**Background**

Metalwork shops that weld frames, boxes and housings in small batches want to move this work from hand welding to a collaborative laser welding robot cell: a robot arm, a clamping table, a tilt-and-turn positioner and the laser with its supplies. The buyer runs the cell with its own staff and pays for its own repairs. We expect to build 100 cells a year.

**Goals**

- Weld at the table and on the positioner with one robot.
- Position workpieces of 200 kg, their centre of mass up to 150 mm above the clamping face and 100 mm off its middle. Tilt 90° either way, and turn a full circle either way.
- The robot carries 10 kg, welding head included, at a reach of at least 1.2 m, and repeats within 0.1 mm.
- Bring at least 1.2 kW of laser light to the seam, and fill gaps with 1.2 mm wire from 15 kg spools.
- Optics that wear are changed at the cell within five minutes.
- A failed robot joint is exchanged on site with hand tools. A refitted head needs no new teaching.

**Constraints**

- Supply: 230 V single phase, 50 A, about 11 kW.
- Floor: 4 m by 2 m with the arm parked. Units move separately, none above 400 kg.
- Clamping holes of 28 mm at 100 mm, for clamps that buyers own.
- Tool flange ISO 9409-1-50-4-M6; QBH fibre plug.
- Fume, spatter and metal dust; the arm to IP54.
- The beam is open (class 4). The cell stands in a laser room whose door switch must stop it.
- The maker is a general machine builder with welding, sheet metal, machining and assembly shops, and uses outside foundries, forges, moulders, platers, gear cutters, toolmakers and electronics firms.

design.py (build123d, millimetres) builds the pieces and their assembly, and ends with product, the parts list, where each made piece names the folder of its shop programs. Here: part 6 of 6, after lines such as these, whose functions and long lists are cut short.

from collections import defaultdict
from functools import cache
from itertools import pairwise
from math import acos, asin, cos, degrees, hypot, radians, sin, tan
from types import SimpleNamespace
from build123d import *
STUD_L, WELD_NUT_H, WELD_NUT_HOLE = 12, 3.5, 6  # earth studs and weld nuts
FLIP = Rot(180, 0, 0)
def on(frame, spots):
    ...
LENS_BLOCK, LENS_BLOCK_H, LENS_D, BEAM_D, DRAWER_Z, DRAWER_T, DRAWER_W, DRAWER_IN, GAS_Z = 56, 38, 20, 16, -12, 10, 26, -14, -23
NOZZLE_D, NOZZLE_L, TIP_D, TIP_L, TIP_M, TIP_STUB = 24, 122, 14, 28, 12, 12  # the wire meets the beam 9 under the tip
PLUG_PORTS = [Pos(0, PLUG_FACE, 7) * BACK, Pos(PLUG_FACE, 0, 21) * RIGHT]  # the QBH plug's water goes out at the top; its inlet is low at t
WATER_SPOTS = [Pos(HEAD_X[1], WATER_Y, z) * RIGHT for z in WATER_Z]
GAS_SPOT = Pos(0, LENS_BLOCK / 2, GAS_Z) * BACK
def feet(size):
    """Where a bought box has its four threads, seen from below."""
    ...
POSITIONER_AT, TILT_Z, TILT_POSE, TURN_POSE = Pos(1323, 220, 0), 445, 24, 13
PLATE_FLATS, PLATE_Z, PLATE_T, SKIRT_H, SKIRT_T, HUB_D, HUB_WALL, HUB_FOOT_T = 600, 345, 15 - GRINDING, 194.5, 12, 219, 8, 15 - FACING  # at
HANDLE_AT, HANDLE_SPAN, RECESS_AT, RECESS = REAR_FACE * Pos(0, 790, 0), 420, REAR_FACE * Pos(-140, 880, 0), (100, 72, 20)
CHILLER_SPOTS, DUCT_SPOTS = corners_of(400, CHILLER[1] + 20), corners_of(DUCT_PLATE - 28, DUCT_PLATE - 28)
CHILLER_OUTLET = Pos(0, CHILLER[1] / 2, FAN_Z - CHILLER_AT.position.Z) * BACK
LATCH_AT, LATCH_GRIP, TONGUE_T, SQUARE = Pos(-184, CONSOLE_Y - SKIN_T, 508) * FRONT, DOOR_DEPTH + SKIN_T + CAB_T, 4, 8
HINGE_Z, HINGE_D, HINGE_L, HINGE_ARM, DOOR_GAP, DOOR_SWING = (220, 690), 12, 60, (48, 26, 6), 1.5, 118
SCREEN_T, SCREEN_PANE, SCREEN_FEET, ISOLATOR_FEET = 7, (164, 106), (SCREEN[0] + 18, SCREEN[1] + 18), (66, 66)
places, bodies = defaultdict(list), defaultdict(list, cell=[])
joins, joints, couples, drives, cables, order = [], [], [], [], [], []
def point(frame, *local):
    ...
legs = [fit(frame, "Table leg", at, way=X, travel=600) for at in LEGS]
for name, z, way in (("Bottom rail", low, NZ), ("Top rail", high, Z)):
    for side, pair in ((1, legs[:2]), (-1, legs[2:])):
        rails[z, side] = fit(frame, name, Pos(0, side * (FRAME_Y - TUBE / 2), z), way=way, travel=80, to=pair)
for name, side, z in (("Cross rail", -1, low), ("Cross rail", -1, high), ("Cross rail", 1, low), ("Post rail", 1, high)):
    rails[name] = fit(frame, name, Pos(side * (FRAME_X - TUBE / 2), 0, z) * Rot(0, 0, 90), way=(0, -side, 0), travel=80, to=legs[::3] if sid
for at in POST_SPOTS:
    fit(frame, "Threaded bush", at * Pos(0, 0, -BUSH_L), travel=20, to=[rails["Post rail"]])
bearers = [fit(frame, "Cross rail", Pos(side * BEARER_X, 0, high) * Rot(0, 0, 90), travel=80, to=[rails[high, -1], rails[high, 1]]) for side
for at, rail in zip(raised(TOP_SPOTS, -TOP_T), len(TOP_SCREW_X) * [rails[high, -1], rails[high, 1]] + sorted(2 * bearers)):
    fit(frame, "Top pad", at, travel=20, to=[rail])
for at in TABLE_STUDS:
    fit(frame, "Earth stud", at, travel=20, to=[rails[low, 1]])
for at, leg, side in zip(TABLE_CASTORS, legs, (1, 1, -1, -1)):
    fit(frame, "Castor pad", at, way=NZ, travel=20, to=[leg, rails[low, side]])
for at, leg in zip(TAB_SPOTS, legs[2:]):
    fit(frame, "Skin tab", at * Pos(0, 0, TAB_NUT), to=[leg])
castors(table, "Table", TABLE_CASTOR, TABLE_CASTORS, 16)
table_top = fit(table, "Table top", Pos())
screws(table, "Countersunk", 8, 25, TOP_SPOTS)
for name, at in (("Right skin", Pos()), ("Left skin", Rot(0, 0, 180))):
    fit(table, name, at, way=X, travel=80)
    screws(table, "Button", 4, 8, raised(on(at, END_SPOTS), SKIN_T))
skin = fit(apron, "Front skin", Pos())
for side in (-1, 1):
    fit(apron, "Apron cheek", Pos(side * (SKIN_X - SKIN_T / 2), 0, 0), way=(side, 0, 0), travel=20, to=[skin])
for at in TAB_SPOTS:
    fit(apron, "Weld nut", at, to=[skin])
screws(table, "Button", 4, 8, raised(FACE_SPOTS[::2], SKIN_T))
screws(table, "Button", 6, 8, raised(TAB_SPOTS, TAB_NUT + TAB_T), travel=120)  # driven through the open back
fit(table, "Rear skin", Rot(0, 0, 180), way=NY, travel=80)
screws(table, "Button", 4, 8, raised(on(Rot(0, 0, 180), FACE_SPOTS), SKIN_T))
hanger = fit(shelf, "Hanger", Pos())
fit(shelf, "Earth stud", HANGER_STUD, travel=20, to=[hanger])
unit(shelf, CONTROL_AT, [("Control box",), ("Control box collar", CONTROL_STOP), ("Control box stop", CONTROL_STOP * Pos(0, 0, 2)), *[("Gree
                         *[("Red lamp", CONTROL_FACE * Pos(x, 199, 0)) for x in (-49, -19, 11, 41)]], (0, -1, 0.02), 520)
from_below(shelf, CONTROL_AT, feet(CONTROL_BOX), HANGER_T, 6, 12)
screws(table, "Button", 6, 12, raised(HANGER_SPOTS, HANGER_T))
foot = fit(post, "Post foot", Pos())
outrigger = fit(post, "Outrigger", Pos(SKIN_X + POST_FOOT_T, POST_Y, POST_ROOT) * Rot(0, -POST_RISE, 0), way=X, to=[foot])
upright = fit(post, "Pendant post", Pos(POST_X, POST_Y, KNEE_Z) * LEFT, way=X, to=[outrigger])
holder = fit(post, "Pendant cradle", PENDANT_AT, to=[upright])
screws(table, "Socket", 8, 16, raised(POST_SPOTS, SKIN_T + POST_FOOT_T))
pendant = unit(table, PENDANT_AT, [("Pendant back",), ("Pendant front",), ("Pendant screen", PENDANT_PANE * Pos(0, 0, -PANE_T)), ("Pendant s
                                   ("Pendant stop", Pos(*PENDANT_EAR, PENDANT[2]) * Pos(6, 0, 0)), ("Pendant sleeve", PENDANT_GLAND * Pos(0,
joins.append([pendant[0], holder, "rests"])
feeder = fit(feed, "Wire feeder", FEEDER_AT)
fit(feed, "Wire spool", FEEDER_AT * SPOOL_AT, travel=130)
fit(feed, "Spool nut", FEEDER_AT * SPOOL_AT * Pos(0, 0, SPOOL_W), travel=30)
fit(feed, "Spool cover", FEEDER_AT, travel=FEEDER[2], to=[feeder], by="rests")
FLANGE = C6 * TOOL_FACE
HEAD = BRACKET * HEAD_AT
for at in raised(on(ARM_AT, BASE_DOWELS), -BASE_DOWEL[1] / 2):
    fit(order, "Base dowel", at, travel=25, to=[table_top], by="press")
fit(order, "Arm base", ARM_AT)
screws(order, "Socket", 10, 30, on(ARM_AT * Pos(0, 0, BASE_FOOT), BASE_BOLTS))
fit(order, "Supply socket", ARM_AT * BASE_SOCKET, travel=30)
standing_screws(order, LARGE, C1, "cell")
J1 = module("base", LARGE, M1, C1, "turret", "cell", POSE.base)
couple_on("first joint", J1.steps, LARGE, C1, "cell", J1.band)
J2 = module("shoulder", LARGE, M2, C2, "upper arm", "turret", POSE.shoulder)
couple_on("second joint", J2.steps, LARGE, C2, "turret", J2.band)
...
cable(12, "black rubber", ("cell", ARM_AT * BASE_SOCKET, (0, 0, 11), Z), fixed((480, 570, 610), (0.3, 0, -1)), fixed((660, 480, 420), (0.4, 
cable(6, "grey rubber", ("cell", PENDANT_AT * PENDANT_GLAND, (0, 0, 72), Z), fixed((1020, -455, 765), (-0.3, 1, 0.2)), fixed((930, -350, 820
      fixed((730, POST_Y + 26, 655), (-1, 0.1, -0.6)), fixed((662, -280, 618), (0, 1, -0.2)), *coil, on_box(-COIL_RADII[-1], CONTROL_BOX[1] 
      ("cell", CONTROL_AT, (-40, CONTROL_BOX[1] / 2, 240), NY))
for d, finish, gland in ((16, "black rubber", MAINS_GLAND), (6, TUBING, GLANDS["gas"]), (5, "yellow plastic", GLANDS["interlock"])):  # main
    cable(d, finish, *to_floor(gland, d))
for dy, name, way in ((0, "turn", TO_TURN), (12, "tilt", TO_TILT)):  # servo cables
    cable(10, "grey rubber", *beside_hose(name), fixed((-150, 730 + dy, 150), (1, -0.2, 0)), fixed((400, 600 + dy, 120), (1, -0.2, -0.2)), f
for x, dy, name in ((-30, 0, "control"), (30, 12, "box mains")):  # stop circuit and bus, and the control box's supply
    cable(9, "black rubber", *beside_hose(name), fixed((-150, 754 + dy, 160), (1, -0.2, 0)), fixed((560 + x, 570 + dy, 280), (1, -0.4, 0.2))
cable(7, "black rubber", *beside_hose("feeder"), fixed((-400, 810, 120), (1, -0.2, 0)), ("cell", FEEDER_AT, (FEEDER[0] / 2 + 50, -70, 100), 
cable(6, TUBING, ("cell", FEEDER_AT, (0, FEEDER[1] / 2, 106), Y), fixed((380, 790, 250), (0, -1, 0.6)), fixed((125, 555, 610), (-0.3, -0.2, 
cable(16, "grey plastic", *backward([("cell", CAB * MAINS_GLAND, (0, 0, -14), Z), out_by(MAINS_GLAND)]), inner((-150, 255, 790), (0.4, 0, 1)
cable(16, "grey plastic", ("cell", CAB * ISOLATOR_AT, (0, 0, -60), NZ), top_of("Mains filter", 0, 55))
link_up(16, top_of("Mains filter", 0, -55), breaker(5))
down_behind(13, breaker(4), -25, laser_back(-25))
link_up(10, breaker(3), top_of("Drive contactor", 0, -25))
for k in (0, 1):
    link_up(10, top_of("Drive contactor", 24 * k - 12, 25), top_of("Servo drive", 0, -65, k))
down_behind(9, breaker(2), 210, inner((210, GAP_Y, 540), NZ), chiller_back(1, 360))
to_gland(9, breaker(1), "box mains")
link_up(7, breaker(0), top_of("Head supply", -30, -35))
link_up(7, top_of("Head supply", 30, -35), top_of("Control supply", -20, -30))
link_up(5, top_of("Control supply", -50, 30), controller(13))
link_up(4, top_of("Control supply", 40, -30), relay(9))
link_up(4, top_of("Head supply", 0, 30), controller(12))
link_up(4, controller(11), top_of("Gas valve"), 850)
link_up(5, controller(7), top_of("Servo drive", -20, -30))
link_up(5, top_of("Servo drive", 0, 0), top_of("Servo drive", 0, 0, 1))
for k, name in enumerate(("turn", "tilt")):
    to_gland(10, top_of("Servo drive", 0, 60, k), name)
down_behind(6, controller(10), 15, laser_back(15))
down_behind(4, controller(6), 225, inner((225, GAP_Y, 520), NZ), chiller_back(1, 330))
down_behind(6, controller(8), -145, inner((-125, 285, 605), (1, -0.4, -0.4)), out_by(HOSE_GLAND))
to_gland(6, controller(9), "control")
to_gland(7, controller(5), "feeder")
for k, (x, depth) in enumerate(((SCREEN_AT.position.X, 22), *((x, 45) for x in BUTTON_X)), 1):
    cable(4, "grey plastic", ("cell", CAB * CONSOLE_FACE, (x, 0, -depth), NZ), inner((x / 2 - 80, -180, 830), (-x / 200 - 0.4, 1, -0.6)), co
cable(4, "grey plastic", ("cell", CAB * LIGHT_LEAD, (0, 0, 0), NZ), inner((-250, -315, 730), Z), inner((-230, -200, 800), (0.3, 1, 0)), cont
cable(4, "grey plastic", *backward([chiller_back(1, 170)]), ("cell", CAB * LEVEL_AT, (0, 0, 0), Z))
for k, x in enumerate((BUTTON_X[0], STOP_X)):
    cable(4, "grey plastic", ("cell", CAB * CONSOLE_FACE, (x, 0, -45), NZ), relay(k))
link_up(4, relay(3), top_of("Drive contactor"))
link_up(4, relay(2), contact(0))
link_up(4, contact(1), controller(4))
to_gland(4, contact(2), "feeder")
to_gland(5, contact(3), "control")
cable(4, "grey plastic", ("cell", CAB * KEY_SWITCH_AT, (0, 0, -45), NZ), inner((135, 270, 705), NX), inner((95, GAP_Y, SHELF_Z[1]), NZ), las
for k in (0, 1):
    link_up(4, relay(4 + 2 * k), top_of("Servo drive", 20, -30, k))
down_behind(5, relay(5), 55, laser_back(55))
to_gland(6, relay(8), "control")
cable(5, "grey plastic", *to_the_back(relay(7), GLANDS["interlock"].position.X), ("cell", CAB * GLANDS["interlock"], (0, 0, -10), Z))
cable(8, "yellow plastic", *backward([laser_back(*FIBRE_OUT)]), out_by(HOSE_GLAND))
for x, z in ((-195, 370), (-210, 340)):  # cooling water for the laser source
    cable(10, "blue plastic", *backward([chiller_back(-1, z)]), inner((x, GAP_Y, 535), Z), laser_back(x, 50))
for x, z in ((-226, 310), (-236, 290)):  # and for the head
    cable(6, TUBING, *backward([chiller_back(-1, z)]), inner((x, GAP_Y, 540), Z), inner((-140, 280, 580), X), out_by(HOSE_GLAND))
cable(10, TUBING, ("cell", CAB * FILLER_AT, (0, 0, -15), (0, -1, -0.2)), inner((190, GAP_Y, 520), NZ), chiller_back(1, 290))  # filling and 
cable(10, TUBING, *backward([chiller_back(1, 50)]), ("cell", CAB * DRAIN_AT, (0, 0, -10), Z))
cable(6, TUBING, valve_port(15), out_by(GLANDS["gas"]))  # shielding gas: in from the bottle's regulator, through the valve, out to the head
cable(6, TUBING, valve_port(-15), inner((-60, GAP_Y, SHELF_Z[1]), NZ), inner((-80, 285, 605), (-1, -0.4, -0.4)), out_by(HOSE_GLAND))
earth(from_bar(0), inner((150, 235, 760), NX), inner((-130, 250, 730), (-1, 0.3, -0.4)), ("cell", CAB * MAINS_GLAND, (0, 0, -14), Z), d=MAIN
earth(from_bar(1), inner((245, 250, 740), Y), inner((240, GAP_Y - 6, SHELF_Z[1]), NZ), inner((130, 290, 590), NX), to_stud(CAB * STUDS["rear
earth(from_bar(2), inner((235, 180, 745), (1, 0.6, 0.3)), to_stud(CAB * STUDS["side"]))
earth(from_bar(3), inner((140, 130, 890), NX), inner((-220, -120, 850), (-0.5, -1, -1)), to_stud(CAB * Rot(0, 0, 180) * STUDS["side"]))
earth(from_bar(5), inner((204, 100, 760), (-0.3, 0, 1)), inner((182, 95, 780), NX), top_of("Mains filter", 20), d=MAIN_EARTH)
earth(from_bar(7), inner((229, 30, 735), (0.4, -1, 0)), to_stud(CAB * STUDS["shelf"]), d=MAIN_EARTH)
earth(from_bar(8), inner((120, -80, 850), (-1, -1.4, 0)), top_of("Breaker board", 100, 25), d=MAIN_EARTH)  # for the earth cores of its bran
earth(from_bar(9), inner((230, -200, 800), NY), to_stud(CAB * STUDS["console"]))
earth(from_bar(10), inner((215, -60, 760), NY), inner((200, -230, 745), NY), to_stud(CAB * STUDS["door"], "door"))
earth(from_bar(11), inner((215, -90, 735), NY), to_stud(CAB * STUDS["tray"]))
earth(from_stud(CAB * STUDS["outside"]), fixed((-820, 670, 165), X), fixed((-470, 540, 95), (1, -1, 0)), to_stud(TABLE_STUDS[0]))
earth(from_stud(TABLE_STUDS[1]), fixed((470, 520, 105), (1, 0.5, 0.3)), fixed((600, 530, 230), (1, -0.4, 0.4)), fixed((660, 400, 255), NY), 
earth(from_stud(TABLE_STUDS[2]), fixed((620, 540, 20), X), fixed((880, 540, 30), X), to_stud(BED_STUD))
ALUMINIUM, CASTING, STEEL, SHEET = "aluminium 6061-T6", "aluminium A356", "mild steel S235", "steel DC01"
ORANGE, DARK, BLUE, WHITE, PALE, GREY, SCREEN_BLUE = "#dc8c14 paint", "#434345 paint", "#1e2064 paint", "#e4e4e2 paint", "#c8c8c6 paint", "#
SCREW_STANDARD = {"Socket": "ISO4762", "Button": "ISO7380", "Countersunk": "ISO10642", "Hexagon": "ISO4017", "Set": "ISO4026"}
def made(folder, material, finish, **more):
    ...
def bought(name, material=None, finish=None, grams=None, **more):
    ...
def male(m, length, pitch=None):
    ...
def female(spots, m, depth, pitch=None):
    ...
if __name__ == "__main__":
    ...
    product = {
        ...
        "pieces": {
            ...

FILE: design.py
            "Cabinet shelf": made("cabinet_shelf", SHEET, WHITE),
            "Electrics tray": made("electrics_tray", STEEL, "zinc steel"),
            "Isolator pan": made("isolator_pan", SHEET, WHITE),
            "Cabinet back": made("cabinet_back", SHEET, WHITE),
            "Cabinet roof": made("cabinet_roof", SHEET, WHITE),
            "Peg disc": made("peg_disc", STEEL, WHITE),
            "Peg backing": made("peg_backing", STEEL, WHITE),
            "Hinge arm": made("hinge_arm", STEEL, WHITE),
            "Hose peg": made("hose_peg", STEEL, WHITE),
            "Side panel": made("side_panel", SHEET, WHITE),
            "Rear panel": made("rear_panel", SHEET, WHITE),
            "Small weld nut": bought("hexagon weld nut M4 with pilot", "steel", "steel", 1.2, threads=female([Pos(0, 0, WELD_NUT_H)], 4, WELD_NUT_H + 0.65)),
            "Door buffer": bought("self-adhesive rubber buffer 10 x 21", "rubber", "black rubber", 2),
            "Console": made("console", SHEET, BLUE),
            "Right console cheek": made("right_console_cheek", "PA12", BLUE),
            "Left console cheek": made("left_console_cheek", "PA12", BLUE),
            "Door": made("door", SHEET, BLUE),
            "Hinge pin": bought("weld-on bullet hinge 12 x 60, lower half", "steel", WHITE, 32),
            "Hinge sleeve": bought("weld-on bullet hinge 12 x 60, upper half", "steel", BLUE, 19),
            "Door latch": bought("quarter-turn swing handle latch with key lock, stops and detent, 22 mm", "zinc", "#c4c4c0 paint", 170, threads=male(22, 16, 1.5)),
            "Latch spindle": bought("quarter-turn swing handle latch with key lock, stops and detent, 22 mm", "zinc", "zinc steel", 18, threads=female([Pos(0, 0, 0.2 - LATCH_GRIP - TONGUE_T) * FLIP], 6, 12)),
            "Latch tongue": bought("latch tongue 68 mm", "steel", "zinc steel", 45),
            "Gland nut M20": bought("lock nut M20 x 1.5", "nylon", "black plastic", 3, threads=female([Pos(0, 0, 6)], 20, 6, 1.5)),
            "Panel nut M22": bought("lock nut M22 x 1.5", "nylon", "black plastic", 4, threads=female([Pos(0, 0, 6)], 22, 6, 1.5)),
            "Gland nut M25": bought("lock nut M25 x 1.5", "nylon", "black plastic", 4, threads=female([Pos(0, 0, 6)], 25, 6, 1.5)),
            "Gland nut M50": bought("lock nut M50 x 1.5", "nylon", "black plastic", 8, threads=female([Pos(0, 0, 6)], 50, 6, 1.5)),
            "Hose gland": bought("conduit gland M50 for 36 mm hose", "nylon", "black plastic", 60, threads=male(50, 14, 1.5)),
            "Cable gland": bought("cable gland M20", "nylon", "black plastic", 10, threads=male(20, 10, 1.5)),
            "Mains gland": bought("cable gland M25", "nylon", "black plastic", 18, threads=male(25, 10, 1.5)),
            "Water filler": bought("bulkhead filler funnel M25 with flap and hose elbow", "nylon", "white plastic", 40, threads=male(25, 10, 1.5)),
            "Drain cock": bought("bulkhead drain cock M20 with lever, for 10 mm hose", "nylon", "white plastic", 20, threads=male(20, 10, 1.5)),
            "Level window": bought("self-adhesive level indicator for the chiller's tank, 24 V", "acrylic", "#c4d4e4 plastic", 8),
            "Interlock socket": bought("keyed panel socket M20, 4 poles, 24 V, for the door interlock", "brass", "nickel", 30, threads=male(20, 10, 1.5)),
            "Start button": bought("lit push button 22 mm, 24 V, green", "plastic", "#b8e8c0 plastic", 30, threads=male(22, 14, 1.5)),
            "Laser button": bought("lit push button 22 mm, 24 V, white", "plastic", "#f0f0f8 plastic", 30, threads=male(22, 14, 1.5)),
            "Stop button body": bought("mushroom stop switch 22 mm, latching, two break contacts", "plastic", "yellow plastic", 50, threads=male(22, 14, 1.5)),
            "Stop button": bought("mushroom stop switch 22 mm, latching, two break contacts", "plastic", "red plastic", 15),
            "Touch panel": bought("touch display 7 inch, 24 V 6 W", "ABS", "#4a4a48 plastic", 500, threads=female(feet(SCREEN_FEET), 3, 5.5)),
            "Touch panel glass": bought("touch display 7 inch, 24 V 6 W", "glass", SCREEN_BLUE, 85),
            "Touch panel bed": bought("touch display 7 inch, 24 V 6 W", "foam", "black rubber", 1),
            "Light bar": bought("LED light bar 24 V 4 W, 500 mm", "acrylic", "#3c78b4 plastic", 30),
            "Cabinet handle": bought("bar handle 420 mm", "aluminium", "black paint", 420, threads=female([Pos(x * HANDLE_SPAN / 2, 0, 0) * FLIP for x in (-1, 1)], 6, 16)),
            "Isolator": bought("mains isolator switch 2 pole, 230 V 63 A", "plastic", "grey plastic", 180, threads=female(feet(ISOLATOR_FEET), 4, 10)),
            "Isolator knob": bought("mains isolator switch 2 pole, 230 V 63 A", "plastic", "red plastic", 20),
            "Breaker board": bought("distribution board 230 V with main circuit breaker C50 and breakers C32, C16, C10, C10 and C6", "plastic", "white plastic", 1500),
            "Safety relay": bought("two-channel safety relay 24 V with monitored reset, 2 instant and 4 delayed contacts, and expansion plug", "plastic", "yellow plastic", 450),
            "Contact block": bought("contact expansion block 24 V for the safety relay, 4 instant safety contacts and 1 for feedback", "plastic", "yellow plastic", 220),
            "Earth bar": bought("earth bar with 12 screw terminals for 16 mm2", "brass", "brass", 330),
            "Drive contactor": bought("contactor 230 V 25 A with mirror contact, coil 24 V", "plastic", "grey plastic", 450),
            "Process controller": bought("laser welding process controller 24 V with two-axis motion control", "steel", "black paint", 500),
            "Head supply": bought("enclosed power supply 90 W, 230 V to +-15 V 3 A", "steel", "aluminium", 450),
            "Control supply": bought("enclosed power supply 156 W, 230 V to 24 V 6.5 A", "steel", "aluminium", 480),
            "Servo drive": bought("AC servo drive 230 V 2 kW with safe torque off", "steel", "grey plastic", 1900),
            "Gas valve": bought("solenoid gas valve 24 V, 6 mm", "steel", "black plastic", 250),
            "Mains filter": bought("mains filter 230 V 63 A", "steel", "zinc steel", 1300),
            "Laser source": bought("fibre laser source 1.5 kW, 1080 nm, 230 V 22 A, water cooled, with remote key input, two-channel interlock, and delivery fibre with a monitored break loop in its sheath", "steel", "#5a6ea0 paint", 24000),
            "Laser key switch": bought("key switch 22 mm, 24 V, key comes out when off", "zinc", "chrome", 70, threads=male(22, 14, 1.5)),
            "Chiller duct": bought("duct spigot 355 on a square plate, galvanised steel", "steel", "zinc steel", 1150),
            "Chiller frame": bought("water chiller 230 V 1.3 kW, two loops, 12 litres, with guarded fan", "steel", "grey paint", 22000, threads=female(on(CHILLER_OUTLET, DUCT_SPOTS), 4, 10)),
            "Chiller fan": bought("water chiller 230 V 1.3 kW, two loops, 12 litres, with guarded fan", "steel", "black paint", 2500),
            "Chiller condenser": bought("water chiller 230 V 1.3 kW, two loops, 12 litres, with guarded fan", "aluminium", "aluminium", 6000),
            "Chiller compressor": bought("water chiller 230 V 1.3 kW, two loops, 12 litres, with guarded fan", "steel", "black paint", 14000),
            "Chiller tank": bought("water chiller 230 V 1.3 kW, two loops, 12 litres, with guarded fan", "HDPE with water", "white plastic", 13500),
            "Chiller pump": bought("water chiller 230 V 1.3 kW, two loops, 12 litres, with guarded fan", "steel", "blue paint", 5500),
            **{name: bought(f"{SCREW_STANDARD[name.split()[0]]} {name.split()[-1]}") for name in places if " screw M" in name and name.split()[0] in SCREW_STANDARD},
        },
        "bodies": dict(bodies),
        "joins": joins,
        "joints": joints,
        "couples": couples,
        "drives": drives,
        "tools": [{"on": "Tool end-1", "at": point(FLANGE, 0, 0, 0), "payload_kg": 10}, {"on": "Plate top-1", "at": point(TURN, 0, 0, PLATE_Z), "payload_kg": 200}],  # the arm's 10 kg include the head

        "cables": cables,
        "order": order,
        "show": [
            {"move": {"shoulder": 12, "elbow": -22, "wrist 1": 10}, "seconds": 0.8},
            {"move": {"base": -28, "wrist 2": 20, "wrist 3": -20}, "seconds": 1, "steady": True},
            {"move": {"base": 85, "shoulder": 15, "elbow": -52, "wrist 1": 37, "wrist 2": 0, "wrist 3": 0, "tilt": -TILT_POSE}, "seconds": 1.5},
            {"move": {"turn": 345}, "seconds": 1.6, "steady": True},
            {"move": {"tilt": 25, "turn": -20, "wrist 2": -25, "wrist 3": 25}, "seconds": 1.2},
            {"move": {"base": 0, "shoulder": 0, "elbow": 0, "wrist 1": 0, "wrist 2": 0, "wrist 3": 0, "tilt": 0, "turn": 0}, "seconds": 1.4},
        ],
        "stops": [{"joint": "door", "at": 0, "between": [door, buffers[0]]}, {"joint": "door", "at": DOOR_SWING, "between": [latch[0], skin]}],
        "spec": {
            "grams": 800000,
            "volts": 230,
            "watts": 11000,
            "flows": [{"of": "water", "bar": 3, "in": point(HEAD * WATER_SPOTS[0], 0, 0, 12), "out": point(HEAD * WATER_SPOTS[1], 0, 0, 12), "bore": 3},
                      {"of": "water", "bar": 3, "in": point(PLUG * PLUG_PORTS[0], 0, 0, 12), "out": point(PLUG * PLUG_PORTS[1], 0, 0, 12), "bore": 3},
                      {"of": "argon", "bar": 0.1, "in": point(HEAD * GAS_SPOT, 0, 0, 12), "out": point(HEAD, 0, 0, 2 - LENS_BLOCK_H - NOZZLE_L - TIP_L), "bore": 3}],
        },
    }
